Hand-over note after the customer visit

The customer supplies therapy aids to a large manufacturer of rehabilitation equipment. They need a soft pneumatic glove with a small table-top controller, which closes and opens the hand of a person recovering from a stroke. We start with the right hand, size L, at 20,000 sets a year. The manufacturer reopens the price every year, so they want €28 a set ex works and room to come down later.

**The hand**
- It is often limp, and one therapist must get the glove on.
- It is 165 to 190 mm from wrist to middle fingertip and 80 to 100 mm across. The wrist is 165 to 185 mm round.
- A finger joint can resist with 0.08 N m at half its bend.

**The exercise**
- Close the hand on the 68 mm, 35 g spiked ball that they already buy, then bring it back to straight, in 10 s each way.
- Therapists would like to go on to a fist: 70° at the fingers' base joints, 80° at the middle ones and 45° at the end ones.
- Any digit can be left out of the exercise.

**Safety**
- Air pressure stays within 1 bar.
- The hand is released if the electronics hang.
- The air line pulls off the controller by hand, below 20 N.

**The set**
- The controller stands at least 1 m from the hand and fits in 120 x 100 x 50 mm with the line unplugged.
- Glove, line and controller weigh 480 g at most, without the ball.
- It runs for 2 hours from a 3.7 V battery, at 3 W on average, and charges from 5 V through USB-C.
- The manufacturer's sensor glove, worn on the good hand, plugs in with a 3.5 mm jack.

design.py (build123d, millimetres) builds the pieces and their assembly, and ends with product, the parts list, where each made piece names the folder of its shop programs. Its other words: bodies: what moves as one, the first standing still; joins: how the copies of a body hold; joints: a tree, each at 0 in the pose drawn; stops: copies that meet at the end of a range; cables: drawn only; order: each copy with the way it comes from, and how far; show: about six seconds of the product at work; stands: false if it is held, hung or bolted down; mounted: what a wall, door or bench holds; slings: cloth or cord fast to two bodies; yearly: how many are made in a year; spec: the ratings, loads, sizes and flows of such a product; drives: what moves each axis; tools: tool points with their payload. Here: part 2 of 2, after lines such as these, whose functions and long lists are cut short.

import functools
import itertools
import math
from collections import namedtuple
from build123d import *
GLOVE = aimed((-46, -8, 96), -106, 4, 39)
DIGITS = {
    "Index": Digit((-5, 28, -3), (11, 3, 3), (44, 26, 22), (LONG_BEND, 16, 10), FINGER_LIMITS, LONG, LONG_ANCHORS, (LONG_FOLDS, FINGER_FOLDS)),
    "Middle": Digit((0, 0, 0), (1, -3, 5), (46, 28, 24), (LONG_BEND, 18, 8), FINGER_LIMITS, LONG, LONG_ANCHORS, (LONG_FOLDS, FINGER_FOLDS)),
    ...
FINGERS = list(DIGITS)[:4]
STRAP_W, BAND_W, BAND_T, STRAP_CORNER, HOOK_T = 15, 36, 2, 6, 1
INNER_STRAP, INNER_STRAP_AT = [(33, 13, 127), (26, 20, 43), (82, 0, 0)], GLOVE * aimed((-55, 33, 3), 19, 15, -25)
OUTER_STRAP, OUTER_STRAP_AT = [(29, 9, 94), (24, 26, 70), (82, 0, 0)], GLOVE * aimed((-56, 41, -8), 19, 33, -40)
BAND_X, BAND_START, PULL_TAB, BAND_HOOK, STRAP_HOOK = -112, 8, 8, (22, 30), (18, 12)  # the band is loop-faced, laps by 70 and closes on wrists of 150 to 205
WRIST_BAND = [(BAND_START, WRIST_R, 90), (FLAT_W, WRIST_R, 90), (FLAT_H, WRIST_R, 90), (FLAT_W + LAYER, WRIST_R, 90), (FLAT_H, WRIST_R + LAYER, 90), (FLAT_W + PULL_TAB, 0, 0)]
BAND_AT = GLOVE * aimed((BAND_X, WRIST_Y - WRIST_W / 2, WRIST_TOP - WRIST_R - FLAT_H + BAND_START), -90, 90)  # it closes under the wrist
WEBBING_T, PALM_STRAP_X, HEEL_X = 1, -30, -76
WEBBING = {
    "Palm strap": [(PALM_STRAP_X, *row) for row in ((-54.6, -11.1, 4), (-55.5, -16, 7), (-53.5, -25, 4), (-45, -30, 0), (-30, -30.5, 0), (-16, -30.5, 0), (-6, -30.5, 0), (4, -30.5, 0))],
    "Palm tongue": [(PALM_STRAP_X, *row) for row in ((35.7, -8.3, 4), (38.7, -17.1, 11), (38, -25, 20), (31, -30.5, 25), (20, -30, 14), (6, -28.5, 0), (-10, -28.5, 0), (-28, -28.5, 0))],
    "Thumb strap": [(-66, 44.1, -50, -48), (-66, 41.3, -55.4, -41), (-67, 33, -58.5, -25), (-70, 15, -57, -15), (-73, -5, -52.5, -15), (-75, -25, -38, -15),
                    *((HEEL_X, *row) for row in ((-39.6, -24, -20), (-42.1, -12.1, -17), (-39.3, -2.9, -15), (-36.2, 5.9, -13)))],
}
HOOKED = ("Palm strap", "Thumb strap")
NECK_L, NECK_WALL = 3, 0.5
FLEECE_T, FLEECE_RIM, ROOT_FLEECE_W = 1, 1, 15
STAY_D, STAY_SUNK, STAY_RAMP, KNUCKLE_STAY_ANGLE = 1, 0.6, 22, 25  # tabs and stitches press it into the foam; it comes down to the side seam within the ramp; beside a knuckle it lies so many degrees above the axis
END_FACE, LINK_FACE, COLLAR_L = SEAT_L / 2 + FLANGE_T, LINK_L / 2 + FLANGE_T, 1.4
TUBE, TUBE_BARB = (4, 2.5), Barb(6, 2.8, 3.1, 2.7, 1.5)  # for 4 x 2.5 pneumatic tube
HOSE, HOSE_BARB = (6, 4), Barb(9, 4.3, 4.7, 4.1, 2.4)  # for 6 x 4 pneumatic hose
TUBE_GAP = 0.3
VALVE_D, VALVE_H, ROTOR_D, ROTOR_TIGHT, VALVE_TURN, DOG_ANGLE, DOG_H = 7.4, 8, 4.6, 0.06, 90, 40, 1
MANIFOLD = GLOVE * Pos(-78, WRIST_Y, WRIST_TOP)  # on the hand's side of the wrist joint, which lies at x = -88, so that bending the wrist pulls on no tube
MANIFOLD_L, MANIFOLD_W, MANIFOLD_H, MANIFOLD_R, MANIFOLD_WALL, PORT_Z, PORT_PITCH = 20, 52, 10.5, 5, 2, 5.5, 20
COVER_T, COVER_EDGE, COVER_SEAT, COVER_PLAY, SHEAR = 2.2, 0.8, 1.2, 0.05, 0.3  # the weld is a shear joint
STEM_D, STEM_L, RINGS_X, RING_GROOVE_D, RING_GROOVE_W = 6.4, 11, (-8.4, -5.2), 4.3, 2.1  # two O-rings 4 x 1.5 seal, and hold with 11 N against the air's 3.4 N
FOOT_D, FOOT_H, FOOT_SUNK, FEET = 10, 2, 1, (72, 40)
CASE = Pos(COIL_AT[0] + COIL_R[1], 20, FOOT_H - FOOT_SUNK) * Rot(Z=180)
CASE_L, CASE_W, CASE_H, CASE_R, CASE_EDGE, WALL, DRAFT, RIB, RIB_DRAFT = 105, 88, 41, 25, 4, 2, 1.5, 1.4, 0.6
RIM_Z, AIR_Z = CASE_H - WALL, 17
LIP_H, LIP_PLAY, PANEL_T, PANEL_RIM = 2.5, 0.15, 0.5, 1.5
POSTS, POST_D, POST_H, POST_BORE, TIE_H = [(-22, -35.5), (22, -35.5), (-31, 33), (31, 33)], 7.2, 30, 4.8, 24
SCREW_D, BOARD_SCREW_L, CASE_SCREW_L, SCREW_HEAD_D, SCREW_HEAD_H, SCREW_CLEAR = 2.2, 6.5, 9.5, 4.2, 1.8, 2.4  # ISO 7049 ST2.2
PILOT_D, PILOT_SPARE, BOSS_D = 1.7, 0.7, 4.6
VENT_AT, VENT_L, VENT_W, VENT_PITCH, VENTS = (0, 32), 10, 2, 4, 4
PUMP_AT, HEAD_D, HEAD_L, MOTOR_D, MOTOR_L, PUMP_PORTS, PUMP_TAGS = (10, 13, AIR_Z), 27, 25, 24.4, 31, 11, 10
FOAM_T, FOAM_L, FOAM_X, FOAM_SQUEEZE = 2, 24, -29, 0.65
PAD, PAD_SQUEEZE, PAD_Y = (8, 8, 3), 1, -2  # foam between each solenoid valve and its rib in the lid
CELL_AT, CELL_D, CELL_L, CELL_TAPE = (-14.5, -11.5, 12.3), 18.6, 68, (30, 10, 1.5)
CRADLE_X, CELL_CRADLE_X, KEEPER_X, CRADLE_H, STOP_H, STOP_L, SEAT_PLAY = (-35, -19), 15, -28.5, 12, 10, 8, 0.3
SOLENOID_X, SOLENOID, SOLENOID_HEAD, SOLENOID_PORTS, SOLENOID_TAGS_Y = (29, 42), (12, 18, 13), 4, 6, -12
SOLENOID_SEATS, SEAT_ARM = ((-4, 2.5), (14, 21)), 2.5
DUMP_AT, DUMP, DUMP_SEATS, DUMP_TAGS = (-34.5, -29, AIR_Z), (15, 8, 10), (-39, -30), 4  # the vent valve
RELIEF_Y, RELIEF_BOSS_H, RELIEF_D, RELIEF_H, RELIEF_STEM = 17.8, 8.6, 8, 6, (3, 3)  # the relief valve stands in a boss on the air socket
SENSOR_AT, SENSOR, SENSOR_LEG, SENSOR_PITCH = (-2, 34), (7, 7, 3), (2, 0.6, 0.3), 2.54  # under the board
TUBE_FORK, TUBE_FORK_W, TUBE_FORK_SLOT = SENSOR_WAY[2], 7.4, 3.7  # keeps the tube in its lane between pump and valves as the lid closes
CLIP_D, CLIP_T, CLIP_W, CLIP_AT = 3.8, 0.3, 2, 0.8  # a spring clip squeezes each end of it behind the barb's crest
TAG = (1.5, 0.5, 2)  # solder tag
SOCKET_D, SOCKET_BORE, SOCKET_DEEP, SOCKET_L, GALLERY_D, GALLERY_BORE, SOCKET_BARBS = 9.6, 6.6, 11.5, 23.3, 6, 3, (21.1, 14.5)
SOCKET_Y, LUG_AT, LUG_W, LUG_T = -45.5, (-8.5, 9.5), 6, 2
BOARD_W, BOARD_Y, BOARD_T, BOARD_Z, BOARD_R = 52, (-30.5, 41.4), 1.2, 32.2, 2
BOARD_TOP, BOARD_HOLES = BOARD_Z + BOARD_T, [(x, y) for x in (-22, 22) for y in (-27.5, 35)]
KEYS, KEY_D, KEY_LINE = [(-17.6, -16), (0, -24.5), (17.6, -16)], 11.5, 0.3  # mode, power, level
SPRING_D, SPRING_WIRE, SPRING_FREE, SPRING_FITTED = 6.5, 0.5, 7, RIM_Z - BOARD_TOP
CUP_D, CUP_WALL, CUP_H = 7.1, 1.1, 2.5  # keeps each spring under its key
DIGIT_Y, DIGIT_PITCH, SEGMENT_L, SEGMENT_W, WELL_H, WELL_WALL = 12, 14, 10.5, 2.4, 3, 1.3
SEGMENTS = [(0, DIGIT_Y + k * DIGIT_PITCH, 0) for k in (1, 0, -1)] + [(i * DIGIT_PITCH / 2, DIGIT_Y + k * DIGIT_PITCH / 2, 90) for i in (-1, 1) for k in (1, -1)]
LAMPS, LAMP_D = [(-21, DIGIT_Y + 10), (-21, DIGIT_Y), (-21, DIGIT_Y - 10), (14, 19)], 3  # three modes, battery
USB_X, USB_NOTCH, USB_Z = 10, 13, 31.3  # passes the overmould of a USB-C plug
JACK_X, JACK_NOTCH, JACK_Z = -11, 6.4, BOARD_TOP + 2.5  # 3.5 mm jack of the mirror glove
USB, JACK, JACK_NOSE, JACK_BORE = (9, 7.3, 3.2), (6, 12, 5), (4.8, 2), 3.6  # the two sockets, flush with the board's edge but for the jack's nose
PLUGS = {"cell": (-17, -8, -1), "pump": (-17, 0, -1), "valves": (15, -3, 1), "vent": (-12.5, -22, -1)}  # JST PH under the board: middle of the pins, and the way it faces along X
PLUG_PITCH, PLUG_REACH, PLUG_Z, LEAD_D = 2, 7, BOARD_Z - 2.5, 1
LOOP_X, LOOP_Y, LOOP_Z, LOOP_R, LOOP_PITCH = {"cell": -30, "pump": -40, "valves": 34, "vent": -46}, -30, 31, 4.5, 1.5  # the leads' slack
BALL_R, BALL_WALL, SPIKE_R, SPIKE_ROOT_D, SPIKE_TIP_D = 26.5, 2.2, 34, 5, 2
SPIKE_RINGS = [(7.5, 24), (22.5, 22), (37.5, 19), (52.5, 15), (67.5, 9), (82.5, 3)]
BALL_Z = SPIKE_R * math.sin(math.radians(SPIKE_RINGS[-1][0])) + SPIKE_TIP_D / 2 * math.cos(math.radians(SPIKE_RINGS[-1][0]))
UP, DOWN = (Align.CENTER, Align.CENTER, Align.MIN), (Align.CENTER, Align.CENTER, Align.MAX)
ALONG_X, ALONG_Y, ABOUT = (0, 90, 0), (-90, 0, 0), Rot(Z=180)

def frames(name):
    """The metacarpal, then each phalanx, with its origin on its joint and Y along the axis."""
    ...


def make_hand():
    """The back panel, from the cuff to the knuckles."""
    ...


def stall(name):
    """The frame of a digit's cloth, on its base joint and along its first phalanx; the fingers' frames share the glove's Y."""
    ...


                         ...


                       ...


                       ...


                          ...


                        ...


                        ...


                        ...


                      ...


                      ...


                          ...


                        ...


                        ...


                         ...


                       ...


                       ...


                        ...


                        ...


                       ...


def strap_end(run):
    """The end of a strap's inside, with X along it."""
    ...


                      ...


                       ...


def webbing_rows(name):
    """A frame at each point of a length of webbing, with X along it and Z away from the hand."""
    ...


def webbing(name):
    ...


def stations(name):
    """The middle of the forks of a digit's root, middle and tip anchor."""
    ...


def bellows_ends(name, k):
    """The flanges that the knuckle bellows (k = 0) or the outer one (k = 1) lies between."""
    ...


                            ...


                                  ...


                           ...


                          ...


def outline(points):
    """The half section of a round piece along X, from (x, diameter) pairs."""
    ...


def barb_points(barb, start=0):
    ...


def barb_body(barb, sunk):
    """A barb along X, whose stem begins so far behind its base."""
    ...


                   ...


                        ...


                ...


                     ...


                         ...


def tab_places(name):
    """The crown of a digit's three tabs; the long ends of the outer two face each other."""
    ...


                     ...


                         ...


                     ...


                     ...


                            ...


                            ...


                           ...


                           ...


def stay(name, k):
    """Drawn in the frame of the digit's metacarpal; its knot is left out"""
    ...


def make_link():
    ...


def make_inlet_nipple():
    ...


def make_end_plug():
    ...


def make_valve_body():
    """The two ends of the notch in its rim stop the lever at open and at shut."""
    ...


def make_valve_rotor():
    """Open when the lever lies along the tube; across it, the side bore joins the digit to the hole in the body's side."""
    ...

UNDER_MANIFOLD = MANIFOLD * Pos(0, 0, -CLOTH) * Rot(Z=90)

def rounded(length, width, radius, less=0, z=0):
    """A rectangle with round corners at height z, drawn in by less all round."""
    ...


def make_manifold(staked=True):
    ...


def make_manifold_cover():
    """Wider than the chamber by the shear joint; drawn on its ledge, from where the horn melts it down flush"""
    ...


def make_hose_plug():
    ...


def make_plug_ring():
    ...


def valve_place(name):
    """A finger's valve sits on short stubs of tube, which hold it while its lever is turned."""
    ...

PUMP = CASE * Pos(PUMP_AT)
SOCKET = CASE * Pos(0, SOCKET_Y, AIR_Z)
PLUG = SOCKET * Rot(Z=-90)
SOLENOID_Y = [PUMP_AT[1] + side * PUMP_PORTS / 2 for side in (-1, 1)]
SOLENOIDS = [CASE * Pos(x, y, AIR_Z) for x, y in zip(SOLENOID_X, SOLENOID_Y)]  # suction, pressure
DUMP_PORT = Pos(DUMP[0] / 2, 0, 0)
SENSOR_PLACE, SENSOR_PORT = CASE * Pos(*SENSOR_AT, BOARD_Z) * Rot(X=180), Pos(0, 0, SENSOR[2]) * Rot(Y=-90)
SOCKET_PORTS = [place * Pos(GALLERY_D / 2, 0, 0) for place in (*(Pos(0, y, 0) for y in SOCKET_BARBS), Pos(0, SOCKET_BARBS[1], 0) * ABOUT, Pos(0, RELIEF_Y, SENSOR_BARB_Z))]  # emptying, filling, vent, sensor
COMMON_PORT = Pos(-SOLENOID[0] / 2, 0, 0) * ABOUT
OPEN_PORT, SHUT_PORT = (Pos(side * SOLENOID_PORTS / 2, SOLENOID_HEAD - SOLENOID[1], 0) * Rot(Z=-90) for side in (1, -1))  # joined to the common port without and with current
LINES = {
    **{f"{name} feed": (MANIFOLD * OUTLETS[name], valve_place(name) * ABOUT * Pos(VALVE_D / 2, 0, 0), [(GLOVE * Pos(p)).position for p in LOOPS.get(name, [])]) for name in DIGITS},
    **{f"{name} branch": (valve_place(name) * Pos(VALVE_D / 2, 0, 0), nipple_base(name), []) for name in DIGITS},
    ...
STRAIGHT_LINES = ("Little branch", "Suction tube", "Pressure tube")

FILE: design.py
def tube(name):
    """A length of tube as it lies, from the base of its first barb."""
    first, last, between = LINES[name]
    (outside, bore), barb = (HOSE, HOSE_BARB) if name == "Hose" else (TUBE, TUBE_BARB)
    last, between = first.inverse() * last, [(first.inverse() * Pos(p)).position for p in between]
    ends = [(place * Pos(x, 0, 0)).position for place, x in ((Location(), TUBE_GAP), (Location(), barb.length), (last, barb.length), (last, TUBE_GAP))]
    with BuildPart() as line:
        with BuildLine():
            if name in STRAIGHT_LINES:
                Line(ends[0], ends[3])
            else:
                Line(ends[0], ends[1])
                Spline(ends[1], *between, ends[2], tangents=[(1, 0, 0), -Plane(last).x_dir], tangent_scalars=[1, 1])
                Line(ends[2], ends[3])
        with BuildSketch(Plane.YZ.offset(TUBE_GAP)):
            Circle(outside / 2)
            Circle(bore / 2, mode=Mode.SUBTRACT)
        sweep()
    return line.part


# ================================================================ Controller
def case_plan(less, z):
    return rounded(CASE_L, CASE_W, CASE_R, less, z)


def case_body(less):
    """The lower shell filled solid, or the room inside it."""
    with BuildPart(mode=Mode.PRIVATE) as body:
        extrude(case_plan(less, RIM_Z), less - RIM_Z, taper=DRAFT)
        fillet(body.edges().group_by(Axis.Z)[0], CASE_EDGE - less)
    return body.part


def rib(x0, x1, y0, y1, tip, root, draft=RIB_DRAFT):
    """A rib or a notch that is x0 to x1 by y0 to y1 at the height tip, and widens toward the height root."""
    plan = lambda more, z: Wire.make_polygon([(x0 - more, y0 - more, z), (x1 + more, y0 - more, z), (x1 + more, y1 + more, z), (x0 - more, y1 + more, z)])
    return Solid.make_loft([plan(0, tip), plan(abs(root - tip) * math.tan(math.radians(draft)), root)], ruled=True)


def case_recesses():
    """What is formed from below: the wells of the screws and the seats of the feet."""
    with BuildPart(mode=Mode.PRIVATE) as recesses:
        with Locations(*POSTS):
            Cone(POST_BORE / 2 + 0.4, POST_BORE / 2, POST_H - RIB, align=UP)
        with GridLocations(*FEET, 2, 2):
            Cylinder(FOOT_D / 2 + 0.2, FOOT_SUNK, align=UP)
    return recesses.part


def saddles():
    """The room of the pump's sleeve, squeezed, and of the cell, with play."""
    with BuildPart(mode=Mode.PRIVATE) as room:
        with Locations((FOAM_X, *PUMP_AT[1:])):
            Cylinder(MOTOR_D / 2 + FOAM_T - FOAM_SQUEEZE, FOAM_L, rotation=ALONG_X)
        with Locations(CELL_AT):
            Cylinder(CELL_D / 2 + SEAT_PLAY, CELL_L, rotation=ALONG_X)
    return room.part


def seat(at, size, along_y, along_x):
    """Crossed ribs under a valve, with an arm at each end."""
    (x0, x1), (y0, y1) = ((middle - length / 2 - SEAT_PLAY, middle + length / 2 + SEAT_PLAY) for middle, length in zip(at[:2], size))
    z = AIR_Z - size[2] / 2
    with BuildPart(mode=Mode.PRIVATE) as ribs:
        for x in along_y:
            add(rib(x - RIB / 2, x + RIB / 2, y0 - 2 * RIB, y1 + 2 * RIB, z + SEAT_ARM, WALL / 2))
        for y in along_x:
            add(rib(x0 - 2 * RIB, x1 + 2 * RIB, y - RIB / 2, y + RIB / 2, z + SEAT_ARM, WALL / 2))
        add(rib(x0, x1, y0, y1, z, z + 2 * SEAT_ARM), mode=Mode.SUBTRACT)
    return ribs.part


PADS = [*((x, y + PAD_Y, AIR_Z + SOLENOID[2] / 2) for x, y in zip(SOLENOID_X, SOLENOID_Y)), (*DUMP_AT[:2], AIR_Z + DUMP[2] / 2)]
LUG_SCREW = (LUG_AT[0], SOCKET_Y + LUG_AT[1])


def make_lower_shell():
    front, back = CELL_AT[1] - CELL_D / 2 - 2, PUMP_AT[1] + MOTOR_D / 2 + FOAM_T
    with BuildPart() as shell:
        add(case_body(0))
        add(case_body(WALL), mode=Mode.SUBTRACT)
        # cradles of pump and cell, and a stop at each end of both
        for x, y in [*((x, back) for x in CRADLE_X), (CELL_CRADLE_X, CELL_AT[1] + CELL_D / 2 + 3)]:
            add(rib(x - RIB / 2, x + RIB / 2, front, y, CRADLE_H, WALL))
        add(saddles(), mode=Mode.SUBTRACT)
        for left, right, y in ((PUMP_AT[0] - HEAD_L - MOTOR_L, PUMP_AT[0], PUMP_AT[1]), (CELL_AT[0] - CELL_L / 2, CELL_AT[0] + CELL_L / 2, CELL_AT[1])):
            for x in (left - SEAT_PLAY - STOP_L, right + SEAT_PLAY):
                add(rib(x, x + STOP_L, y - RIB / 2, y + RIB / 2, STOP_H, WALL / 2))
        # fork of the sensor's tube
        x, y, z = TUBE_FORK
        add(rib(x - TUBE_FORK_W / 2, x + TUBE_FORK_W / 2, y - RIB / 2, y + RIB / 2, z + TUBE[0] / 2 + 1, WALL / 2))
        add(rib(x - TUBE_FORK_SLOT / 2, x + TUBE_FORK_SLOT / 2, y - RIB, y + RIB, z - TUBE[0] / 2, RIM_Z), mode=Mode.SUBTRACT)
        # seats of the solenoid valves and the vent valve
        for x, y, across in zip(SOLENOID_X, SOLENOID_Y, SOLENOID_SEATS):
            add(seat((x, y + SOLENOID_HEAD - SOLENOID[1] / 2), SOLENOID, [x], across))
        add(seat(DUMP_AT, DUMP, DUMP_SEATS, [DUMP_AT[1]]))
        # posts of the lid's screws and the boss of the air socket, each tied to the wall
        for (x, y), height in [*((post, TIE_H) for post in POSTS), (LUG_SCREW, AIR_Z - LUG_T)]:
            add(rib(x - RIB / 2, x + RIB / 2, *sorted((y, math.copysign(CASE_W / 2, y))), height, WALL / 2))
        add(case_body(0), mode=Mode.INTERSECT)
        with Locations(*((x, y, WALL) for x, y in POSTS)):
            Cone(POST_D / 2 + 0.4, POST_D / 2, POST_H - WALL, align=UP)
            Cylinder(SCREW_CLEAR / 2, POST_H, align=UP, mode=Mode.SUBTRACT)
        add(case_recesses(), mode=Mode.SUBTRACT)
        with Locations((*LUG_SCREW, AIR_Z - LUG_T / 2)):
            Cone(BOSS_D / 2 + 0.2, BOSS_D / 2, AIR_Z - LUG_T / 2 - WALL, align=DOWN)
            Cone(PILOT_D / 2 - 0.15, PILOT_D / 2, CASE_SCREW_L + LUG_T, align=DOWN, mode=Mode.SUBTRACT)
        # air port, notches of the two sockets, and the vents through which the pump breathes
        with Locations((0, -CASE_W / 2, AIR_Z)):
            Cylinder(SOCKET_D / 2 + 0.1, 3 * WALL, rotation=ALONG_Y, mode=Mode.SUBTRACT)
        add(rib(USB_X - USB_NOTCH / 2, USB_X + USB_NOTCH / 2, CASE_W / 2 - 2 * WALL, CASE_W / 2 + WALL, USB_Z, RIM_Z, 3), mode=Mode.SUBTRACT)
        with BuildSketch(Plane.XZ.offset(-CASE_W / 2)):
            with Locations((JACK_X, JACK_Z + JACK_NOTCH / 2)):
                SlotCenterToCenter(JACK_NOTCH, JACK_NOTCH, rotation=90)
        extrude(amount=2 * WALL, both=True, mode=Mode.SUBTRACT)
        with BuildSketch():
            with Locations(VENT_AT), GridLocations(VENT_PITCH, 0, VENTS, 1):
                SlotOverall(VENT_L, VENT_W, rotation=90)
        extrude(amount=WALL, mode=Mode.SUBTRACT)
    return shell.part


def make_upper_shell():
    """Its origin is that of the lower shell."""
    lip = WALL + LIP_PLAY + 0.1
    with BuildPart() as lid:
        extrude(case_plan(0, RIM_Z), WALL, taper=DRAFT)
        fillet(lid.edges().group_by(Axis.Z)[-1], 0.8)
        extrude(case_plan(PANEL_RIM, CASE_H), -PANEL_T, mode=Mode.SUBTRACT)
        extrude(case_plan(lip, RIM_Z), -LIP_H)
        extrude(case_plan(lip + RIB, RIM_Z), -LIP_H, mode=Mode.SUBTRACT)
        add(rib(JACK_X - JACK_NOTCH, USB_X + USB_NOTCH / 2 + 1, CASE_W / 2 - 3 * WALL, CASE_W / 2, RIM_Z, RIM_Z - LIP_H), mode=Mode.SUBTRACT)
        # ribs that keep pump, cell and solenoid valves in their seats
        for x, y, z in ((CRADLE_X[0], *PUMP_AT[1:]), (KEEPER_X, *PUMP_AT[1:]), (CRADLE_X[0], *CELL_AT[1:])):
            add(rib(x - RIB / 2, x + RIB / 2, y - 5, y + 5, z + 6, RIM_Z))
        add(saddles(), mode=Mode.SUBTRACT)
        for x, y, z in PADS:
            add(rib(x - RIB / 2, x + RIB / 2, y - PAD[1] / 2, y + PAD[1] / 2, z + PAD[2] - PAD_SQUEEZE, RIM_Z))
        # cups of the touch springs
        with BuildSketch(Plane.XY.offset(RIM_Z)):
            with Locations(*KEYS):
                Circle(CUP_D / 2 + CUP_WALL)
                Circle(CUP_D / 2, mode=Mode.SUBTRACT)
        extrude(amount=-CUP_H)
        # bosses of the case's and the board's screws
        for places, z, deep in ((POSTS, POST_H, CASE_SCREW_L - RIB + PILOT_SPARE), (BOARD_HOLES, BOARD_TOP, BOARD_SCREW_L - BOARD_T + PILOT_SPARE)):
            with Locations(*((x, y, z) for x, y in places)):
                Cone(BOSS_D / 2, BOSS_D / 2 + 0.15, RIM_Z - z, align=UP)
                Cone(PILOT_D / 2, PILOT_D / 2 - 0.1, deep, align=UP, mode=Mode.SUBTRACT)
        # light wells of the digit and the lamps
        with BuildSketch(Plane.XY.offset(RIM_Z)):
            with Locations((0, DIGIT_Y)):
                RectangleRounded(DIGIT_PITCH + SEGMENT_W + 2 * WELL_WALL, 2 * DIGIT_PITCH + SEGMENT_W + 2 * WELL_WALL, SEGMENT_W + WELL_WALL)
                with GridLocations(0, DIGIT_PITCH, 1, 2):
                    RectangleRounded(*[DIGIT_PITCH - SEGMENT_W - 2 * WELL_WALL] * 2, 1, mode=Mode.SUBTRACT)
            with Locations(*LAMPS):
                Circle(LAMP_D / 2 + WELL_WALL)
        extrude(amount=-WELL_H)
        with BuildSketch(Plane.XY.offset(RIM_Z - WELL_H)):
            for x, y, turn in SEGMENTS:
                with Locations((x, y)):
                    SlotOverall(SEGMENT_L, SEGMENT_W, rotation=turn)
            with Locations(*LAMPS):
                Circle(LAMP_D / 2)
        extrude(amount=WELL_H + WALL, taper=1, mode=Mode.SUBTRACT)
        # a ring marks each touch key
        with BuildSketch(Plane.XY.offset(CASE_H - PANEL_T)):
            with Locations(*KEYS):
                Circle(KEY_D / 2)
                Circle(KEY_D / 2 - 1, mode=Mode.SUBTRACT)
        extrude(amount=-KEY_LINE, mode=Mode.SUBTRACT)
    return lid.part


def make_panel():
    with BuildPart() as panel:
        extrude(case_plan(PANEL_RIM + LIP_PLAY, 0), PANEL_T)
    return panel.part


def make_air_socket():
    """Takes the hose plug, and joins it to the two solenoid valves, the vent valve, the relief valve and the pressure sensor."""
    step = SOCKET_DEEP + 1
    with BuildPart() as socket:
        revolve(Rot(Z=90) * outline([(0, 0), (0, SOCKET_D), (step, SOCKET_D), (step, GALLERY_D), (SOCKET_L, GALLERY_D), (SOCKET_L, 0)]), Axis.Y)
        with BuildSketch():
            with Locations(LUG_AT):
                Circle(LUG_W / 2)
                Rectangle(-LUG_AT[0], LUG_W, align=(Align.MIN, Align.CENTER))
                Circle(SCREW_CLEAR / 2, mode=Mode.SUBTRACT)
        extrude(amount=LUG_T / 2, both=True)
        extrude(Pos(0, RELIEF_Y, 0) * rounded(GALLERY_D, GALLERY_D, 1), RELIEF_BOSS_H, taper=RIB_DRAFT)
        for port in SOCKET_PORTS:
            add(port * barb_body(TUBE_BARB, 1))
        with Locations((0, RELIEF_Y, 0)):
            Cylinder(RELIEF_STEM[0] / 2 - 0.5, RELIEF_BOSS_H, align=UP, mode=Mode.SUBTRACT)
        with Locations((0, RELIEF_Y, RELIEF_BOSS_H)):
            Cylinder(RELIEF_STEM[0] / 2, RELIEF_STEM[1] + 0.3, align=DOWN, mode=Mode.SUBTRACT)
        revolve(Rot(Z=90) * outline([(0, 0), (0, SOCKET_BORE + 1), (1, SOCKET_BORE), (SOCKET_DEEP, SOCKET_BORE), (SOCKET_DEEP, GALLERY_BORE), (SOCKET_L - 1.2, GALLERY_BORE - 0.2), (SOCKET_L - 1.2, 0)]), Axis.Y, mode=Mode.SUBTRACT)
        with Locations(*(port * Pos(-GALLERY_D / 2, 0, 0) * Rot(*ALONG_X) for port in SOCKET_PORTS)):
            Cylinder(TUBE_BARB.bore / 2, GALLERY_D / 2 + TUBE_BARB.length, align=UP, mode=Mode.SUBTRACT)
    return socket.part


def make_board():
    with BuildPart() as board:
        with BuildSketch():
            with Locations((0, sum(BOARD_Y) / 2)):
                RectangleRounded(BOARD_W, BOARD_Y[1] - BOARD_Y[0], BOARD_R)
            with Locations(*BOARD_HOLES):
                Circle(SCREW_CLEAR / 2, mode=Mode.SUBTRACT)
        extrude(amount=BOARD_T)
    return board.part


def make_touch_spring():
    """A tinned coil that is soldered by its end turn and presses into its cup under the lid; drawn as the room that it fills"""
    with BuildPart() as spring:
        Cylinder(SPRING_D / 2, SPRING_FITTED, align=UP)
        Cylinder(SPRING_D / 2 - SPRING_WIRE, SPRING_FITTED, align=UP, mode=Mode.SUBTRACT)
    return spring.part


def make_pump_sleeve():
    with BuildPart() as foam:
        Cylinder(MOTOR_D / 2 + FOAM_T, FOAM_L, rotation=ALONG_X)
        Cylinder(MOTOR_D / 2, FOAM_L, rotation=ALONG_X, mode=Mode.SUBTRACT)
    return foam.part


def make_valve_pad():
    with BuildPart() as pad:
        extrude(rounded(*PAD[:2], 1), PAD[2])
    return pad.part


def make_cell_tape():
    with BuildPart() as tape:
        Box(*CELL_TAPE, align=UP)
    return tape.part


def open_barbs(places):
    """Barbs with their bores, for a bought unit."""
    with BuildPart(mode=Mode.PRIVATE) as barbs:
        for place in places:
            revolve(place * outline([(0, TUBE_BARB.bore), *barb_points(TUBE_BARB), (TUBE_BARB.length, TUBE_BARB.bore)]), Axis(place.position, Plane(place).x_dir))
    return barbs.part


PUMP_TAG_AT = [(-HEAD_L - MOTOR_L - TAG[2] / 2, side * PUMP_TAGS / 2, 7) for side in (-1, 1)]
SOLENOID_TAG_AT = [(x, SOLENOID_TAGS_Y, SOLENOID[2] / 2 + TAG[2] / 2) for x in (0, 4)]


def make_pump():
    with BuildPart() as pump:
        revolve(outline([(0, 0), (0, HEAD_D - 2), (-1, HEAD_D), (-HEAD_L, HEAD_D), (-HEAD_L, MOTOR_D), (1 - HEAD_L - MOTOR_L, MOTOR_D), (-HEAD_L - MOTOR_L, MOTOR_D - 2), (-HEAD_L - MOTOR_L, 0)]), Axis.X)
        add(open_barbs([Pos(0, side * PUMP_PORTS / 2, 0) for side in (-1, 1)]))
        with Locations(*PUMP_TAG_AT):
            Box(TAG[2], TAG[1], TAG[0])
    return pump.part


def make_solenoid_valve():
    with BuildPart() as valve:
        with Locations((0, SOLENOID_HEAD - SOLENOID[1] / 2, 0)):
            Box(*SOLENOID)
        fillet(valve.edges().filter_by(Axis.Y), 1)
        add(open_barbs([COMMON_PORT, OPEN_PORT, SHUT_PORT]))
        with Locations(*SOLENOID_TAG_AT):
            Box(*TAG)
    return valve.part


DUMP_TAG_AT = [(1 - DUMP[0] / 2, side * DUMP_TAGS / 2, DUMP[2] / 2 + TAG[2] / 2) for side in (1, -1)]


def make_vent_valve():
    with BuildPart() as valve:
        Box(*DUMP)
        fillet(valve.edges().filter_by(Axis.X), 1)
        add(open_barbs([DUMP_PORT]))
        with Locations(*DUMP_TAG_AT):
            Box(*TAG)
    return valve.part


def make_relief_valve():
    with BuildPart() as valve:
        Cylinder(RELIEF_D / 2, RELIEF_H, align=UP)
        chamfer(valve.edges().sort_by(Axis.Z)[-1], 0.6)
        Cylinder(RELIEF_STEM[0] / 2 + 0.04, RELIEF_STEM[1], align=DOWN)
        Cylinder(TUBE_BARB.bore / 2, RELIEF_STEM[1], align=DOWN, mode=Mode.SUBTRACT)
    return valve.part


def make_pressure_sensor():
    with BuildPart() as sensor:
        Box(*SENSOR, align=UP)
        with GridLocations(SENSOR[0] + SENSOR_LEG[0], SENSOR_PITCH, 2, 3):
            Box(*SENSOR_LEG, align=UP)
        add(open_barbs([SENSOR_PORT]))
    return sensor.part


def make_usb_socket():
    with BuildPart() as socket:
        Box(*USB, align=(Align.CENTER, Align.MAX, Align.MIN))
        fillet(socket.edges().filter_by(Axis.Y), 1.2)
        with BuildSketch(Plane.XZ):
            with Locations((0, USB[2] / 2)):
                RectangleRounded(USB[0] - 0.6, USB[2] - 0.6, 0.9)
                Rectangle(6.6, 0.7, mode=Mode.SUBTRACT)
        extrude(amount=USB[1] - 1, mode=Mode.SUBTRACT)
    return socket.part


def make_jack_socket():
    with BuildPart() as socket:
        Box(*JACK, align=(Align.CENTER, Align.MAX, Align.MIN))
        with Locations((0, 0, JACK[2] / 2)):
            Cylinder(JACK_NOSE[0] / 2, 2 * JACK_NOSE[1], rotation=ALONG_Y)
            Cylinder(JACK_BORE / 2, 3 * JACK[1], rotation=ALONG_Y, mode=Mode.SUBTRACT)
    return socket.part


def make_tube_clip():
    """Drawn as a ring, without its ears"""
    with BuildPart() as clip:
        revolve(outline([(0, CLIP_D), (0, CLIP_D + 2 * CLIP_T), (CLIP_W, CLIP_D + 2 * CLIP_T), (CLIP_W, CLIP_D)]), Axis.X)
    return clip.part


def make_cell():
    with BuildPart() as cell:
        Cylinder(CELL_D / 2, CELL_L, rotation=ALONG_X)
        fillet(cell.edges().filter_by(GeomType.CIRCLE), 1)
    return cell.part


def tapping_screw(length):
    with BuildPart() as screw:
        Cylinder(SCREW_HEAD_D / 2, SCREW_HEAD_H, align=UP)
        fillet(screw.edges().sort_by(Axis.Z)[-1], 0.7)
        Cylinder(SCREW_D / 2, length - 1.8, align=DOWN)
        with Locations((0, 0, -length)):
            Cone(0.2, SCREW_D / 2, 1.8, align=UP)
    return screw.part


def make_board_screw(): return tapping_screw(BOARD_SCREW_L)
def make_case_screw(): return tapping_screw(CASE_SCREW_L)


def make_foot():
    with BuildPart() as foot:
        Cone(FOOT_D / 2 - 0.8, FOOT_D / 2, FOOT_H, align=DOWN)
    return foot.part


# ================================================================ Ball
def make_ball():
    root = BALL_R - BALL_WALL / 2
    spikes = [Rot(Z=360 * (k + ring / 2) / count + 3) * Rot(Y=90 - latitude) * Pos(0, 0, root) for ring, (latitude, count) in enumerate(SPIKE_RINGS) for k in range(count)]
    with BuildPart() as ball:
        Sphere(BALL_R)
        with Locations(*spikes, *(Rot(X=180) * Rot(Z=1.5) * place for place in spikes)):
            Cone(SPIKE_ROOT_D / 2, SPIKE_TIP_D / 2, SPIKE_R - root, align=UP)
        Sphere(BALL_R - BALL_WALL, mode=Mode.SUBTRACT)
    return ball.part


if __name__ == "__main__":
    anchor, link, nipple, end_plug, valve_body, valve_rotor = make_anchor(), make_link(), make_inlet_nipple(), make_end_plug(), make_valve_body(), make_valve_rotor()
    knuckle_bellows, short_bellows, finger_bellows, strap_hook = make_knuckle_bellows(), make_short_knuckle_bellows(), make_finger_bellows(), make_strap_hook()
    board_screw, case_screw, foot, spring, solenoid, pad, plug_ring = make_board_screw(), make_case_screw(), make_foot(), make_touch_spring(), make_solenoid_valve(), make_valve_pad(), make_plug_ring()
    root_anchor, plain_tab, root_tab, root_pad, link_pad, nail_pad, clip = make_root_anchor(), make_tab(), make_root_tab(), make_root_pad(), make_link_pad(), make_nail_pad(), make_tube_clip()
    on_tab = lambda name, k: GLOVE * tab_places(name)[k]
    tied = lambda name, k: GLOVE * frames(name)[0] * stay(name, k)
    on_chain = lambda name, k: GLOVE * bellows_ends(name, k)[0]
    laid = lambda name: LINES[name][0] * tube(name)
    assembly = Compound(children=[
        GLOVE * make_hand(),  # Hand-1
        GLOVE * stall("Index") * make_index_gusset(),  # Index gusset-1
        GLOVE * stall("Index") * make_index_back(),  # Index back-1
        GLOVE * stall("Index") * make_index_palm(),  # Index palm-1
        GLOVE * stall("Middle") * make_middle_gusset(),  # Middle gusset-1
        GLOVE * stall("Middle") * make_middle_back(),  # Middle back-1
        GLOVE * stall("Middle") * make_middle_palm(),  # Middle palm-1
        GLOVE * stall("Ring") * make_ring_gusset(),  # Ring gusset-1
        GLOVE * stall("Ring") * make_ring_back(),  # Ring back-1
        GLOVE * stall("Ring") * make_ring_palm(),  # Ring palm-1
        GLOVE * stall("Little") * make_little_gusset(),  # Little gusset-1
        GLOVE * stall("Little") * make_little_back(),  # Little back-1
        GLOVE * stall("Little") * make_little_palm(),  # Little palm-1
        GLOVE * stall("Thumb") * make_thumb_gusset(),  # Thumb gusset-1
        GLOVE * stall("Thumb") * make_thumb_back(),  # Thumb back-1
        GLOVE * stall("Thumb") * make_thumb_palm(),  # Thumb palm-1
        tied("Index", 0),  # Index knuckle stay-1
        tied("Index", 1),  # Index sleeve stay-1
        tied("Middle", 0),  # Middle knuckle stay-1
        tied("Middle", 1),  # Middle sleeve stay-1
        tied("Ring", 0),  # Ring knuckle stay-1
        tied("Ring", 1),  # Ring sleeve stay-1
        tied("Little", 0),  # Little knuckle stay-1
        tied("Little", 1),  # Little sleeve stay-1
        tied("Thumb", 0),  # Thumb knuckle stay-1
        tied("Thumb", 1),  # Thumb sleeve stay-1
        INNER_STRAP_AT * make_inner_strap(),  # Inner strap-1
        OUTER_STRAP_AT * make_outer_strap(),  # Outer strap-1
        BAND_AT * make_wrist_band(),  # Wrist band-1
        BAND_AT * strap_end(WRIST_BAND) * Pos(-PULL_TAB, 0, 0) * make_hook_tape(),  # Hook tape-1
        *[place * strap_end(run) * Pos(-STRAP_CORNER / 2, 0, 0) * strap_hook for run, place in ((INNER_STRAP, INNER_STRAP_AT), (OUTER_STRAP, OUTER_STRAP_AT))],  # Strap hook
        GLOVE * webbing("Palm tongue"),  # Palm tongue-1
        GLOVE * webbing("Palm strap"),  # Palm strap-1
        GLOVE * webbing("Thumb strap"),  # Thumb strap-1
        *[GLOVE * webbing_rows(name)[-2] * Pos(STRAP_HOOK[0] / 2, 0, 0) * strap_hook for name in HOOKED],  # Strap hook
        *[GLOVE * stations(name)[0] * root_anchor for name in FINGERS],  # Root anchor
        *[GLOVE * place * anchor for name in DIGITS for place in stations(name)[1:]],  # Anchor
        GLOVE * stations("Thumb")[0] * anchor,  # Anchor-11
        *[on_tab(name, 0) * root_tab for name in DIGITS],  # Root tab
        *[on_tab(name, k) * plain_tab for name in DIGITS for k in (1, 2)],  # Tab
        *[on_tab(name, 0) * root_pad for name in DIGITS],  # Root pad
        *[on_tab(name, 1) * link_pad for name in FINGERS[:3]],  # Link pad
        *[on_tab(name, 2) * nail_pad for name in FINGERS[:3]],  # Nail pad
        on_tab("Little", 1) * make_little_link_pad(),  # Little link pad-1
        on_tab("Little", 2) * make_little_nail_pad(),  # Little nail pad-1
        on_tab("Thumb", 1) * make_thumb_link_pad(),  # Thumb link pad-1
        on_tab("Thumb", 2) * make_thumb_nail_pad(),  # Thumb nail pad-1
        *[GLOVE * stations(name)[0] * nipple for name in DIGITS],  # Inlet nipple
        *[GLOVE * stations(name)[1] * link for name in DIGITS],  # Link
        *[GLOVE * stations(name)[2] * ABOUT * end_plug for name in DIGITS],  # End plug
        *[on_chain(name, 0) * knuckle_bellows for name in FINGERS[:3]],  # Knuckle bellows
        *[on_chain(name, 0) * short_bellows for name in ("Little", "Thumb")],  # Short knuckle bellows
        *[on_chain(name, 1) * finger_bellows for name in FINGERS],  # Finger bellows
        on_chain("Thumb", 1) * make_thumb_bellows(),  # Thumb bellows-1
        *[valve_place(name) * valve_body for name in DIGITS],  # Valve body
        *[valve_place(name) * valve_rotor for name in DIGITS],  # Valve rotor
        MANIFOLD * make_manifold(),  # Manifold-1
        MANIFOLD * Pos(0, 0, MANIFOLD_H - COVER_SEAT) * make_manifold_cover(),  # Manifold cover-1
        UNDER_MANIFOLD * make_manifold_tab(),  # Manifold tab-1
        UNDER_MANIFOLD * make_manifold_pad(),  # Manifold pad-1
        laid("Index feed"),  # Index feed-1
        laid("Middle feed"),  # Middle feed-1
        laid("Ring feed"),  # Ring feed-1
        laid("Little feed"),  # Little feed-1
        laid("Thumb feed"),  # Thumb feed-1
        laid("Index branch"),  # Index branch-1
        laid("Middle branch"),  # Middle branch-1
        laid("Ring branch"),  # Ring branch-1
        laid("Little branch"),  # Little branch-1
        laid("Thumb branch"),  # Thumb branch-1
        laid("Hose"),  # Hose-1
        PLUG * make_hose_plug(),  # Hose plug-1
        *[PLUG * Pos(x, 0, 0) * Rot(*ALONG_X) * plug_ring for x in RINGS_X],  # Plug ring
        CASE * make_lower_shell(),  # Lower shell-1
        CASE * make_upper_shell(),  # Upper shell-1
        CASE * Pos(0, 0, CASE_H - PANEL_T) * make_panel(),  # Panel-1
        SOCKET * make_air_socket(),  # Air socket-1
        PUMP * make_pump(),  # Pump-1
        CASE * Pos(FOAM_X, *PUMP_AT[1:]) * make_pump_sleeve(),  # Pump sleeve-1
        *[place * solenoid for place in SOLENOIDS],  # Solenoid valve
        CASE * Pos(DUMP_AT) * make_vent_valve(),  # Vent valve-1
        SOCKET * Pos(0, RELIEF_Y, RELIEF_BOSS_H) * make_relief_valve(),  # Relief valve-1
        *[CASE * Pos(at) * pad for at in PADS],  # Valve pad
        laid("Suction tube"),  # Suction tube-1
        laid("Pressure tube"),  # Pressure tube-1
        laid("Emptying tube"),  # Emptying tube-1
        laid("Filling tube"),  # Filling tube-1
        laid("Vent tube"),  # Vent tube-1
        laid("Sensor tube"),  # Sensor tube-1
        *[place * Pos(CLIP_AT, 0, 0) * clip for place in LINES["Sensor tube"][:2]],  # Tube clip
        CASE * Pos((CRADLE_X[1] + CELL_CRADLE_X) / 2, CELL_AT[1], WALL) * make_cell_tape(),  # Cell tape-1
        CASE * Pos(CELL_AT) * make_cell(),  # Cell-1
        CASE * Pos(0, 0, BOARD_Z) * make_board(),  # Board-1
        SENSOR_PLACE * make_pressure_sensor(),  # Pressure sensor-1
        CASE * Pos(USB_X, BOARD_Y[1], BOARD_TOP) * make_usb_socket(),  # USB socket-1
        CASE * Pos(JACK_X, BOARD_Y[1], BOARD_TOP) * make_jack_socket(),  # Jack socket-1
        *[CASE * Pos(x, y, BOARD_TOP) * spring for x, y in KEYS],  # Touch spring
        *[CASE * Pos(x, y, BOARD_Z) * Rot(X=180) * board_screw for x, y in BOARD_HOLES],  # Board screw
        *[CASE * Pos(x, y, POST_H - RIB) * Rot(X=180) * case_screw for x, y in POSTS],  # Case screw
        CASE * Pos(*LUG_SCREW, AIR_Z + LUG_T / 2) * case_screw,  # Case screw-5
        *[CASE * Pos(0, 0, FOOT_SUNK) * place * foot for place in GridLocations(*FEET, 2, 2)],  # Foot
        Pos(0, 0, BALL_Z) * make_ball(),  # Ball-1
    ])


# ================================================================ Product
ORANGE, BLACK, DARK, WHITE = "#ffa62b fabric", "#2c2c31 plastic", "#3c3c44 plastic", "white plastic"
JOINTS = {name: [f"{name.lower()} {joint}" for joint in (("base", "middle", "end") if name in FINGERS else ("base", "end"))] for name in DIGITS}
LINKS = {name: ["hand", *(f"{name.lower()} phalanx {k + 1}" for k in range(len(JOINTS[name])))] for name in DIGITS}
CLOTHS = {name: [f"{name} {part}-1" for part in ("gusset", "back", "palm")] for name in DIGITS}
STAYS = {name: [f"{name} {part} stay-1" for part in ("knuckle", "sleeve")] for name in DIGITS}
SLEEVE_PADS = {name: [f"Link pad-{n}", f"Nail pad-{n}"] if name in FINGERS[:3] else [f"{name} link pad-1", f"{name} nail pad-1"] for n, name in enumerate(DIGITS, 1)}
KNUCKLES = dict(zip(DIGITS, ["Knuckle bellows-1", "Knuckle bellows-2", "Knuckle bellows-3", "Short knuckle bellows-1", "Short knuckle bellows-2"]))
OUTERS = dict(zip(DIGITS, [*(f"Finger bellows-{k}" for k in (1, 2, 3, 4)), "Thumb bellows-1"]))
# N m of the knuckle bellows and of the outer one, at a half and at a quarter of the range. 100 kPa push with 13.7 N, on levers of 17 over a knuckle's stay and 20 over a sleeve's,
# less what the folds and the bow of the unguided span take; unaided, a finger's outer bellows curls its two joints by 86 of their 125 degrees.
# -60 kPa pull with 8 N, and still open a straight digit with 0.11 to 0.15 N m; the folds stay round to twice that suction at any length.
TORQUES = {**dict.fromkeys(FINGERS[:3], ((0.14, 0.22), (0.1, 0.19))), "Little": ((0.11, 0.18), (0.1, 0.19)), "Thumb": ((0.16, 0.2), (0.22, 0.25))}
STROKE_SECONDS = 2.5  # a whole range at the speed that the pump's 2 L/min give half way; the last of it comes more slowly, as the pressure builds
piece_of = lambda copy: copy.rpartition("-")[0]
made = lambda name, material, finish, **more: {name: {"folder": name.lower().replace(" ", "_"), "material": material, "finish": finish, **more}}
way = lambda place, *along: list((place * Pos(*along)).position - place.position)
put = lambda copies, place, along, travel: {"put": copies, "from": way(place, *along), "travel": travel}

pieces = {}
for name in ["Hand", "Inner strap", "Outer strap"]:
    pieces |= made(name, "fabric", ORANGE)

for name in DIGITS:
    for copy in CLOTHS[name]:
        pieces |= made(piece_of(copy), "fabric", ORANGE, flexible=True)
    for copy in (KNUCKLES[name], OUTERS[name]):
        pieces |= made(piece_of(copy), "LDPE", BLACK, flexible=True)
    for copy in STAYS[name]:
        pieces[piece_of(copy)] = {"bought": f"braided polyester cord {STAY_D}, prestretched, 300 N, cut to length", "material": "fabric", "finish": ORANGE, "flexible": True}
    for copy in (*SLEEVE_PADS[name], "Root pad-1", "Manifold pad-1"):
        pieces[piece_of(copy)] = {"bought": f"self-adhesive fleece padding tape {FLEECE_T} thick, cut to length", "material": "fabric", "finish": ORANGE, "flexible": True}
for name in WEBBING:
    pieces[name] = {"bought": f"loop-faced polyester webbing {STRAP_W} x {WEBBING_T}, cut to length", "material": "fabric", "finish": ORANGE}
for name, finish in (("Anchor", DARK), ("Root anchor", DARK), ("Manifold", BLACK)):
    pieces |= made(name, "PA6", finish, set=True)
for name, material, finish in [("Wrist band", "fabric", "black fabric"), ("Tab", "PA6", DARK), ("Root tab", "PA6", DARK), ("Manifold tab", "PA6", DARK),
                               ("Inlet nipple", "HDPE", BLACK), ("Link", "HDPE", BLACK), ("End plug", "HDPE", BLACK),
                               ("Manifold cover", "PA6", DARK), ("Hose plug", "acetal (POM)", WHITE),
                               ("Lower shell", "ABS", WHITE), ("Upper shell", "ABS", WHITE), ("Panel", "PC", "clear"), ("Air socket", "PA6", BLACK), ("Pump sleeve", "foam", "black foam"),
                               ("Valve pad", "foam", "black foam"), ("Board", "FR4", "green"), ("Touch spring", "spring steel", "tin")]:
    pieces |= made(name, material, finish)
for name in LINES:
    inside = name.endswith("tube")
    size = HOSE if name == "Hose" else TUBE
    pieces[name] = {"bought": f"{'silicone' if inside else 'polyurethane'} air tube {size[0]} x {size[1]}, cut for the {name.lower()}", "material": "silicone" if inside else "TPU", "finish": "white rubber" if inside else BLACK, "tube": size[0]}
pieces |= {
    "Hook tape": {"bought": f"hook tape {BAND_HOOK[1]} wide", "material": "fabric", "finish": "black fabric"},
    "Strap hook": {"bought": f"hook tape {STRAP_HOOK[1]} wide", "material": "fabric", "finish": "black fabric"},
    **{name: {"bought": "quarter-turn miniature three-way stopcock with barbs for 4 x 2.5 tube, opens the outlet to the air before the feed is shut", "material": material, "finish": finish}
       for name, material, finish in (("Valve body", "PC", BLACK), ("Valve rotor", "HDPE", WHITE))},
    "Tube clip": {"bought": f"spring band hose clip for {TUBE[0]} mm tube", "material": "spring steel", "finish": "zinc steel"},
    "Plug ring": {"bought": "ORING 4x1.5", "material": "rubber NBR"},
    "Pump": {"bought": "diaphragm air pump with 370 motor, 3.7 V 2 W, 2 L/min, +100 / -60 kPa", "finish": "zinc steel", "grams": 60},
    "Solenoid valve": {"bought": "3/2 solenoid air valve 3.7 V 0.5 W", "finish": "zinc steel", "grams": 13},
    "Vent valve": {"bought": "2/2 solenoid vent valve, open without current, 3.7 V 0.4 W", "finish": "zinc steel", "grams": 6},
    "Relief valve": {"bought": "miniature air relief valve 100 kPa, 3 L/min, with 3 mm stem", "material": "PA6", "finish": WHITE, "grams": 0.5},
    "Pressure sensor": {"bought": "pressure sensor XGZP6859D with barbed nozzle, -100 to 300 kPa", "finish": BLACK, "grams": 0.4},
    "USB socket": {"bought": "USB-C socket, surface-mounted", "finish": "zinc steel", "grams": 0.8},
    "Jack socket": {"bought": "3.5 mm jack socket, surface-mounted, 5 mm high", "finish": BLACK, "grams": 0.6},
    "Cell": {"bought": "lithium-ion cell pack 3.7 V 2000 mAh (one 18650) with protection and thermistor", "finish": "blue plastic", "grams": 46},
    "Cell tape": {"bought": "double-sided foam tape 10 x 1.5", "material": "foam", "finish": "black foam"},
    "Board screw": {"bought": f"TAPPING {SCREW_D}x{BOARD_SCREW_L}"},
    "Case screw": {"bought": f"TAPPING {SCREW_D}x{CASE_SCREW_L}"},
    "Foot": {"bought": "FOOT 10x2"},
    "Ball": {"bought": "spiked massage ball 68", "material": "PVC", "finish": "#58c8f5 plastic", "grams": 35, "prop": True},
}

# The controller stands on the table and only the hose ties it to the glove; both count as the body that stands still
bodies, joins, joints, stops, drives, slings, tools, flows = {"hand": ["Hand-1"]}, [], [], [], [], [], [], []
sewing, chains, plumbing = [], [], []
for n, (name, digit) in enumerate(DIGITS.items(), 1):
    links, (strip, top, under), cords, fleeces, bones = LINKS[name], CLOTHS[name], STAYS[name], [f"Root pad-{n}", *SLEEVE_PADS[name]], [GLOVE * bone for bone in frames(name)]
    anchors, forks = [f"Root anchor-{n}" if name in FINGERS else "Anchor-11", f"Anchor-{2 * n - 1}", f"Anchor-{2 * n}"], [GLOVE * place for place in stations(name)]
    tabs, fittings, knuckle, outer = [f"Root tab-{n}", f"Tab-{2 * n - 1}", f"Tab-{2 * n}"], [f"Inlet nipple-{n}", f"Link-{n}", f"End plug-{n}"], KNUCKLES[name], OUTERS[name]
    valve, rotor, feed, branch = f"Valve body-{n}", f"Valve rotor-{n}", f"{name} feed-1", f"{name} branch-1"
    bodies |= {link: [] for link in links[1:]}
    bodies[links[-3]] += [strip]  # what spans a joint counts with a link that it lies on
    bodies[links[1]] += [anchors[1], tabs[1], fittings[1], knuckle, outer]
    bodies[links[-2]] += [top, under, fleeces[1]]
    bodies[links[2]] += [cords[1]]
    bodies[links[-1]] += [anchors[2], tabs[2], fleeces[2], fittings[2]]
    bodies[f"{name.lower()} valve lever"] = [rotor]

    joins += [[a, b, "sew"] for a, b in (("Hand-1", strip), (strip, top), (strip, under), (top, under), (cords[0], strip), (cords[1], top), (cords[1], under))]
    joins += [[fleece, panel, "sew"] for fleece in fleeces[1:] for panel in (top, under)] + [[cord, anchor, "tie"] for k, cord in enumerate(cords) for anchor in anchors[k:k + 2]]
    joins += [[a, t, "stake"] for a, t in zip(anchors, tabs)] + [[a, c, "stake"] for a, c in zip(anchors, ("Hand-1" if name in FINGERS else strip, strip, top))]
    joins += [[f, t, "glue"] for f, t in zip(fleeces, tabs)] + [[f, a, "snap"] for f, a in zip(fittings, anchors)]
    joins += [[b, f, "weld"] for k, b in enumerate((knuckle, outer)) for f in fittings[k:k + 2]]  # each neck is pushed on its spigot and sealed all round by a hot jaw
    joins += [[feed, "Manifold-1", "press"], [feed, valve, "press"], [branch, valve, "press"], [branch, fittings[0], "press"]]  # a tube is pushed over a barb

    for k, (joint, bending) in enumerate(zip(JOINTS[name], (cords[0], *fleeces[1:]) if name in FINGERS else cords)):
        # The wearer's joint is the pivot, and all that lies over it bends
        joints.append({"name": joint, "type": "hinge", "on": links[k], "moves": links[k + 1], "at": bones[k + 1].position, "axis": way(bones[0], 0, 1, 0),
                       "range": [-digit.angles[k], digit.limits[k] - digit.angles[k]], "flexes": bending})
        # The actuator is the bellows alone, which works against its stay. A finger's outer bellows bends two joints together, and one pump feeds all ten
        rated, peak = TORQUES[name][k > 0]
        drives.append({"joint": joint, "by": [bending, outer if k else knuckle], "rated": rated, "peak": peak, "speed": round(digit.limits[k] / STROKE_SECONDS),
                       **({"with": JOINTS[name][1]} if k == 2 else {})})
    # A bellows is fast to two links and folds between them, but it also pushes and stretches
    slings += [[copy, *links[:2]] for copy in (knuckle, strip)] + [[copy, links[1], links[-1]] for copy in (top, under, outer, cords[1]) if copy != bending]
    joints.append({"name": f"{name.lower()} valve", "type": "hinge", "on": "hand", "moves": f"{name.lower()} valve lever", "at": valve_place(name).position, "axis": way(valve_place(name), 0, 0, 1),
                   "range": [0, VALVE_TURN], "holds_by": [rotor, valve]})
    stops += [{"joint": f"{name.lower()} valve", "at": end, "between": [rotor, valve]} for end in (0, VALVE_TURN)]

    tools.append({"on": anchors[2], "at": (bones[-1] * Pos(digit.lengths[-1] - 8, 0, -digit.halves[-1][1])).position, "payload_kg": 0.1})
    flows.append({"of": "air", "bar": 1, "in": (SOCKET * Pos(0, SOCKET_BARBS[1], 0)).position, "out": (forks[2] * Pos(-END_FACE - NECK_L, 0, 0)).position,
                  "open": {f"{name.lower()} valve": 0}, "shut": {f"{name.lower()} valve": VALVE_TURN}, "bore": 1.2})

    # Stays, tabs, anchors and pads go on while the panels lie open; the palm panel closes the sleeve last, on a glove post machine
    sewing += [put([strip], bones[0], (0, 0, 1), 30), put([top], bones[1], (0, 0, 1), 30), *({"put": [cord], "in_place": "tied"} for cord in cords),
               *(put([copy], fork, (0, 0, side), 12) for stack, fork in zip(zip(tabs, anchors, fleeces), forks) for copy, side in zip(stack, (-1, 1, -1))),
               put([under], bones[2], (0, 0, -1), 15)]
    # A chain is welded and leak-tested first, then snapped into its three forks one by one, as it bends; here its pieces come singly
    chains += [put([f], fork, (0, 0, 1), 15) for f, fork in zip(fittings, forks)] + [put([b], forks[1], (0, 0, 1), 25) for b in (knuckle, outer)]
    plumbing += [{"group": f"{name} valve", "steps": [{"put": [valve, rotor]}, put([feed], valve_place(name), (-1, 0, 0), 10), put([branch], valve_place(name), (1, 0, 0), 10)]},
                 put([f"@{name} valve"], valve_place(name), (0, 0, 1), 25)]

bodies["ball"] = ["Ball-1"]
joints.append({"name": "ball", "type": "slide", "on": "hand", "moves": "ball", "at": [0, 0, BALL_Z], "axis": [1, 0, 0], "range": [0, 120], "loose": True})  # it lies free on the table, and no track guides it
joins += [["Inner strap-1", "Hand-1", "sew"], ["Outer strap-1", "Hand-1", "sew"], ["Wrist band-1", "Hand-1", "sew"],
          ["Manifold-1", "Hand-1", "stake"], ["Manifold-1", "Manifold tab-1", "stake"], ["Manifold pad-1", "Manifold tab-1", "glue"],
          ["Palm tongue-1", "Hand-1", "sew"], ["Palm strap-1", "Little gusset-1", "sew"], ["Palm strap-1", "Hand-1", "sew"], ["Thumb strap-1", "Thumb gusset-1", "sew"],
          ["Strap hook-3", "Palm strap-1", "sew"], ["Strap hook-4", "Thumb strap-1", "sew"],
          ["Hook tape-1", "Wrist band-1", "sew"], ["Strap hook-1", "Inner strap-1", "sew"], ["Strap hook-2", "Outer strap-1", "sew"],  # each hooks on the band's loop face, drawn tight by hand
          ["Manifold cover-1", "Manifold-1", "weld"],  # ultrasonic
          *([f"Plug ring-{k}", seat, "press"] for k in (1, 2) for seat in ("Hose plug-1", "Air socket-1")),  # the rings lie in the plug's grooves, and the plug pulls out by hand
          ["Hose-1", "Manifold-1", "press"], ["Hose-1", "Hose plug-1", "press"],  # hose and tubes are pushed over barbs
          ["Suction tube-1", "Pump-1", "press"], ["Suction tube-1", "Solenoid valve-1", "press"], ["Pressure tube-1", "Pump-1", "press"], ["Pressure tube-1", "Solenoid valve-2", "press"],
          ["Emptying tube-1", "Solenoid valve-1", "press"], ["Emptying tube-1", "Air socket-1", "press"], ["Filling tube-1", "Solenoid valve-2", "press"], ["Filling tube-1", "Air socket-1", "press"],
          ["Vent tube-1", "Air socket-1", "press"], ["Vent tube-1", "Vent valve-1", "press"], ["Sensor tube-1", "Air socket-1", "press"], ["Sensor tube-1", "Pressure sensor-1", "press"],
          ["Tube clip-1", "Sensor tube-1", "clamp"], ["Tube clip-2", "Sensor tube-1", "clamp"],
          ["Relief valve-1", "Air socket-1", "press"], ["Relief valve-1", "Air socket-1", "glue"], ["Pressure sensor-1", "Board-1", "solder"], ["USB socket-1", "Board-1", "solder"], ["Jack socket-1", "Board-1", "solder"],
          # sleeve, tape, pads, panel and feet are self-adhesive
          ["Pump sleeve-1", "Pump-1", "glue"], ["Cell-1", "Cell tape-1", "glue"], ["Cell tape-1", "Lower shell-1", "glue"], *([f"Valve pad-{k}", f"Solenoid valve-{k}", "glue"] for k in (1, 2)),
          ["Valve pad-3", "Vent valve-1", "glue"], ["Panel-1", "Upper shell-1", "glue"], *([f"Foot-{k}", "Lower shell-1", "glue"] for k in (1, 2, 3, 4)),
          *([f"Touch spring-{k}", "Board-1", "solder"] for k in (1, 2, 3))]

order = [
    {"put": ["Hand-1"]}, put(["Palm strap-1"], GLOVE, (0, -1, -1), 20), put(["Strap hook-3"], GLOVE, (1, 0, 0), 15), *sewing,
    # The cover is welded on in a steel nest, and the manifold leak-tested, before it is staked to the cloth
    {"group": "manifold", "steps": [{"put": ["Manifold-1"]}, put(["Manifold cover-1"], MANIFOLD, (0, 0, 1), 10)]},
    put(["Manifold tab-1"], MANIFOLD, (0, 0, -1), 15), put(["@manifold"], MANIFOLD, (0, 0, 1), 20), put(["Manifold pad-1"], MANIFOLD, (0, 0, -1), 15),
    put(["Palm tongue-1"], GLOVE, (1, 0, 0), 20),
    put(["Wrist band-1"], GLOVE, (-1, 0, 0), 45), put(["Hook tape-1"], GLOVE, (-1, 0, 0), 40),
    *(step for k, (name, place) in enumerate((("Inner strap", INNER_STRAP_AT), ("Outer strap", OUTER_STRAP_AT)), 1)
      for step in (put([f"{name}-1"], place, (1, 0, 0), 60), put([f"Strap hook-{k}"], place, (0, 1, 0), 20))),
    put(["Thumb strap-1"], GLOVE, (0, 0, -1), 30), put(["Strap hook-4"], GLOVE, (1, 0, 0), 15),
    *chains,
    *plumbing,
    put(["Hose-1"], MANIFOLD, (-1, 0, 0), 15),
    {"group": "plug", "steps": [{"put": ["Hose plug-1"]}, put(["Plug ring-2"], PLUG, (-1, 0, 0), 10), put(["Plug ring-1"], PLUG, (-1, 0, 0), 10)]}, put(["@plug"], PLUG, (-1, 0, 0), 15),
    {"group": "controller", "steps": [
        {"put": ["Lower shell-1"]},
        {"group": "socket", "steps": [{"put": ["Air socket-1"]}, put(["Relief valve-1"], CASE, (0, 0, 1), 10)]},
        {"put": ["@socket"], "path": [way(CASE, 0, 5, 0), [0, 0, 30]]}, put(["Case screw-5"], CASE, (0, 0, 1), 30),
        {"group": "vent", "steps": [{"put": ["Vent valve-1"]}, put(["Vent tube-1"], CASE, (1, 0, 0), 10), put(["Valve pad-3"], CASE, (0, 0, 1), 10)]}, put(["@vent"], CASE, (0, 0, 1), 35),
        {"group": "air unit", "steps": [{"put": ["Pump-1"]}, put(["Pump sleeve-1"], CASE, (-1, 0, 0), 35), put(["Suction tube-1", "Pressure tube-1"], CASE, (1, 0, 0), 10),
                                        put(["Solenoid valve-1"], CASE, (1, 0, 0), 10), put(["Solenoid valve-2"], CASE, (1, 0, 0), 10), put(["Valve pad-1", "Valve pad-2"], CASE, (0, 0, 1), 10)]},
        put(["@air unit"], CASE, (0, 0, 1), 45), put(["Emptying tube-1", "Filling tube-1"], CASE, (0, 0, 1), 30), put(["Cell tape-1"], CASE, (0, 0, 1), 45), put(["Cell-1"], CASE, (0, 0, 1), 45),
        {"group": "sensor line", "steps": [{"put": ["Sensor tube-1"]}, *(put([f"Tube clip-{k}"], place, (-1, 0, 0), 5) for k, place in enumerate(LINES["Sensor tube"][:2], 1))]},
        {"put": ["@sensor line"], "path": [way(CASE, TUBE_BARB.length, 0, 0), [0, 0, 35]]},
        {"group": "board", "steps": [{"put": ["Board-1"]}, put([f"Touch spring-{k}" for k in (1, 2, 3)], CASE, (0, 0, 1), 10), put(["USB socket-1", "Jack socket-1"], CASE, (0, 0, 1), 10), put(["Pressure sensor-1"], CASE, (0, 0, -1), 10)]},
        {"group": "lid", "steps": [{"put": ["Upper shell-1"]}, put(["@board"], CASE, (0, 0, -1), 25), put([f"Board screw-{k}" for k in (1, 2, 3, 4)], CASE, (0, 0, -1), 20), put(["Panel-1"], CASE, (0, 0, 1), 10)]},
        put(["@lid"], CASE, (0, 0, 1), 30), put([f"Case screw-{k}" for k in (1, 2, 3, 4)], CASE, (0, 0, -1), 40), put([f"Foot-{k}" for k in (1, 2, 3, 4)], CASE, (0, 0, -1), 10)]},
    put(["@controller"], PLUG, (-1, 0, 0), 20),  # it is the plug that is pushed into the controller
    {"put": ["Ball-1"], "from": [1, 0, 0], "travel": 120},
]

FORWARD, BACKWARD, DROP = (0, -1, 0), (0, 1, 0), (0, 0, -1)


def lead(plug, pin, colour, *end):
    """A wire from a pin of one of the board's plugs, counted from the plug's middle, through a loop that lets the lid be lifted and the plug be pulled, to its end (places and directions)."""
    x, y, facing = PLUGS[plug]
    lane = LOOP_X[plug] + facing * pin * LOOP_PITCH
    if plug == "vent":
        loop = [((LOOP_X["pump"], y + pin * PLUG_PITCH, LOOP_Z), (facing, 0, 0)), ((lane, y + 2 * LOOP_R, LOOP_Z + LOOP_R), BACKWARD),
                ((lane, y + 3 * LOOP_R, LOOP_Z), DROP), ((lane, y + 2 * LOOP_R, LOOP_Z - LOOP_R), FORWARD)]
    else:
        loop = [((lane, y - 2 * LOOP_R, LOOP_Z + LOOP_R / 2), FORWARD), ((lane, LOOP_Y, LOOP_Z + LOOP_R), FORWARD),
                ((lane, LOOP_Y - LOOP_R, LOOP_Z), DROP), ((lane, LOOP_Y, LOOP_Z - LOOP_R), BACKWARD)]
    points = [((x + facing * PLUG_REACH, y + pin * PLUG_PITCH, PLUG_Z), (facing, 0, 0)), *loop, *end]
    return {"d": LEAD_D, "finish": f"{colour} plastic", "through": [["hand", (CASE * Pos(at)).position, way(CASE, *along)] for at, along in points]}


# Rails: +5V, 1 A from the USB-C socket J1 feeds the charger U2. VBAT, 3.7 V, 1 A at most, comes from the cell through J3 and the fuse F1. +2V8, 1 mA from the regulator U5, feeds the power key's chip U3 alone.
# Pump (0.55 A): Q1, J4. Suction and pressure valve (0.13 A each): Q2 and Q3, J5. Vent valve (0.11 A): Q4, J6. Each has a flyback diode. The cell's thermistor reaches U2 through J3.
# Suction and pressure valve carry current to close the hand, and neither to open it; the vent valve is held shut for both.
# Stop: all four drives return through Q5, which only the power key's own chip U3 holds on, for an hour at most; U1 reads that line through 100 k, and cannot lift it. Whatever U1 does, that key or a flat cell
# stops the pump and drops the vent valve, which lets pressure out of the glove or air into it. The relief valve caps the pressure without any electrics.
# Hang: Q6, in series with Q5, is held on by the retriggerable one-shot U6, on U1's own supply. Each pulse from U1's main loop, not from one of its timers, holds it for 0.5 s; a pin stuck high or low doesn't.
# The pressure sensor U4 sits on the board and reports to U1, which stops each stroke at the level's pressure and slows the pump when that rises fast, as with one finger open.
# Mode and level key: two springs to U1. Mirror glove: jack J2 to U1. Modes, levels and times are U1's firmware, which is left out
cables = [
    *(lead("cell", pin, colour, ((LOOP_X["cell"] - pin * LOOP_PITCH, CELL_AT[1], CELL_AT[2] + CELL_D / 2 + 0.3), BACKWARD)) for pin, colour in ((-1, "red"), (0, "black"), (1, "white"))),
    *(lead("pump", pin, colour, (Vector(PUMP_AT) + Vector(tag) + Vector(0, -LOOP_R, LOOP_R + 2 - pin * 2), BACKWARD), (Vector(PUMP_AT) + Vector(tag) + Vector(0, 0, TAG[0] / 2), DROP))
      for pin, colour, tag in zip((-0.5, 0.5), ("red", "black"), PUMP_TAG_AT[::-1])),
    *(lead("valves", 2 * k + i - 1.5, ("red", "black")[i], (Vector(SOLENOID_X[k], SOLENOID_Y[k], AIR_Z) + Vector(tag), BACKWARD)) for k in (0, 1) for i, tag in enumerate(SOLENOID_TAG_AT)),
    *(lead("vent", pin, colour, (Vector(DUMP_AT) + Vector(tag), (1, -1, 0))) for pin, colour, tag in zip((-0.5, 0.5), ("red", "black"), DUMP_TAG_AT)),
]


def grip(share):
    """All digits at so much of the way from straight to closed on the ball."""
    return {joint: share * closed - angle for name in DIGITS for joint, closed, angle in zip(JOINTS[name], ON_BALL[name], DIGITS[name].angles)}


ON_BALL = {"Index": (45, 54, 30), "Middle": (44, 51, 29), "Ring": (43, 49, 28), "Little": (33, 53, 30), "Thumb": (40, 50)}  # the index finger meets the thumb's tip over the ball
product = {
    "name": "Soft pneumatic rehabilitation glove",
    "yearly": 20000,
    "pieces": pieces, "bodies": bodies, "joins": joins, "joints": joints, "stops": stops, "drives": drives, "slings": slings, "tools": tools, "cables": cables, "order": order,
    "show": [{"move": grip(0), "seconds": 1.2}, {"move": grip(1), "seconds": 1.8}, {"move": grip(0), "seconds": 1.8}, {"move": grip(1), "seconds": 1.8}],
    "stands": False, "mounted": ["Hand-1"],  # nothing is bolted down: the wearer's hand carries the glove
    "spec": {"grams": 426, "volts": 3.7, "watts": 3, "run_hours": 2, "flows": flows,
             "loads": [{"in": copy, "bar": 1} for copy in ("Manifold-1", "Air socket-1", "Hose-1", *KNUCKLES.values(), *OUTERS.values())]},
}
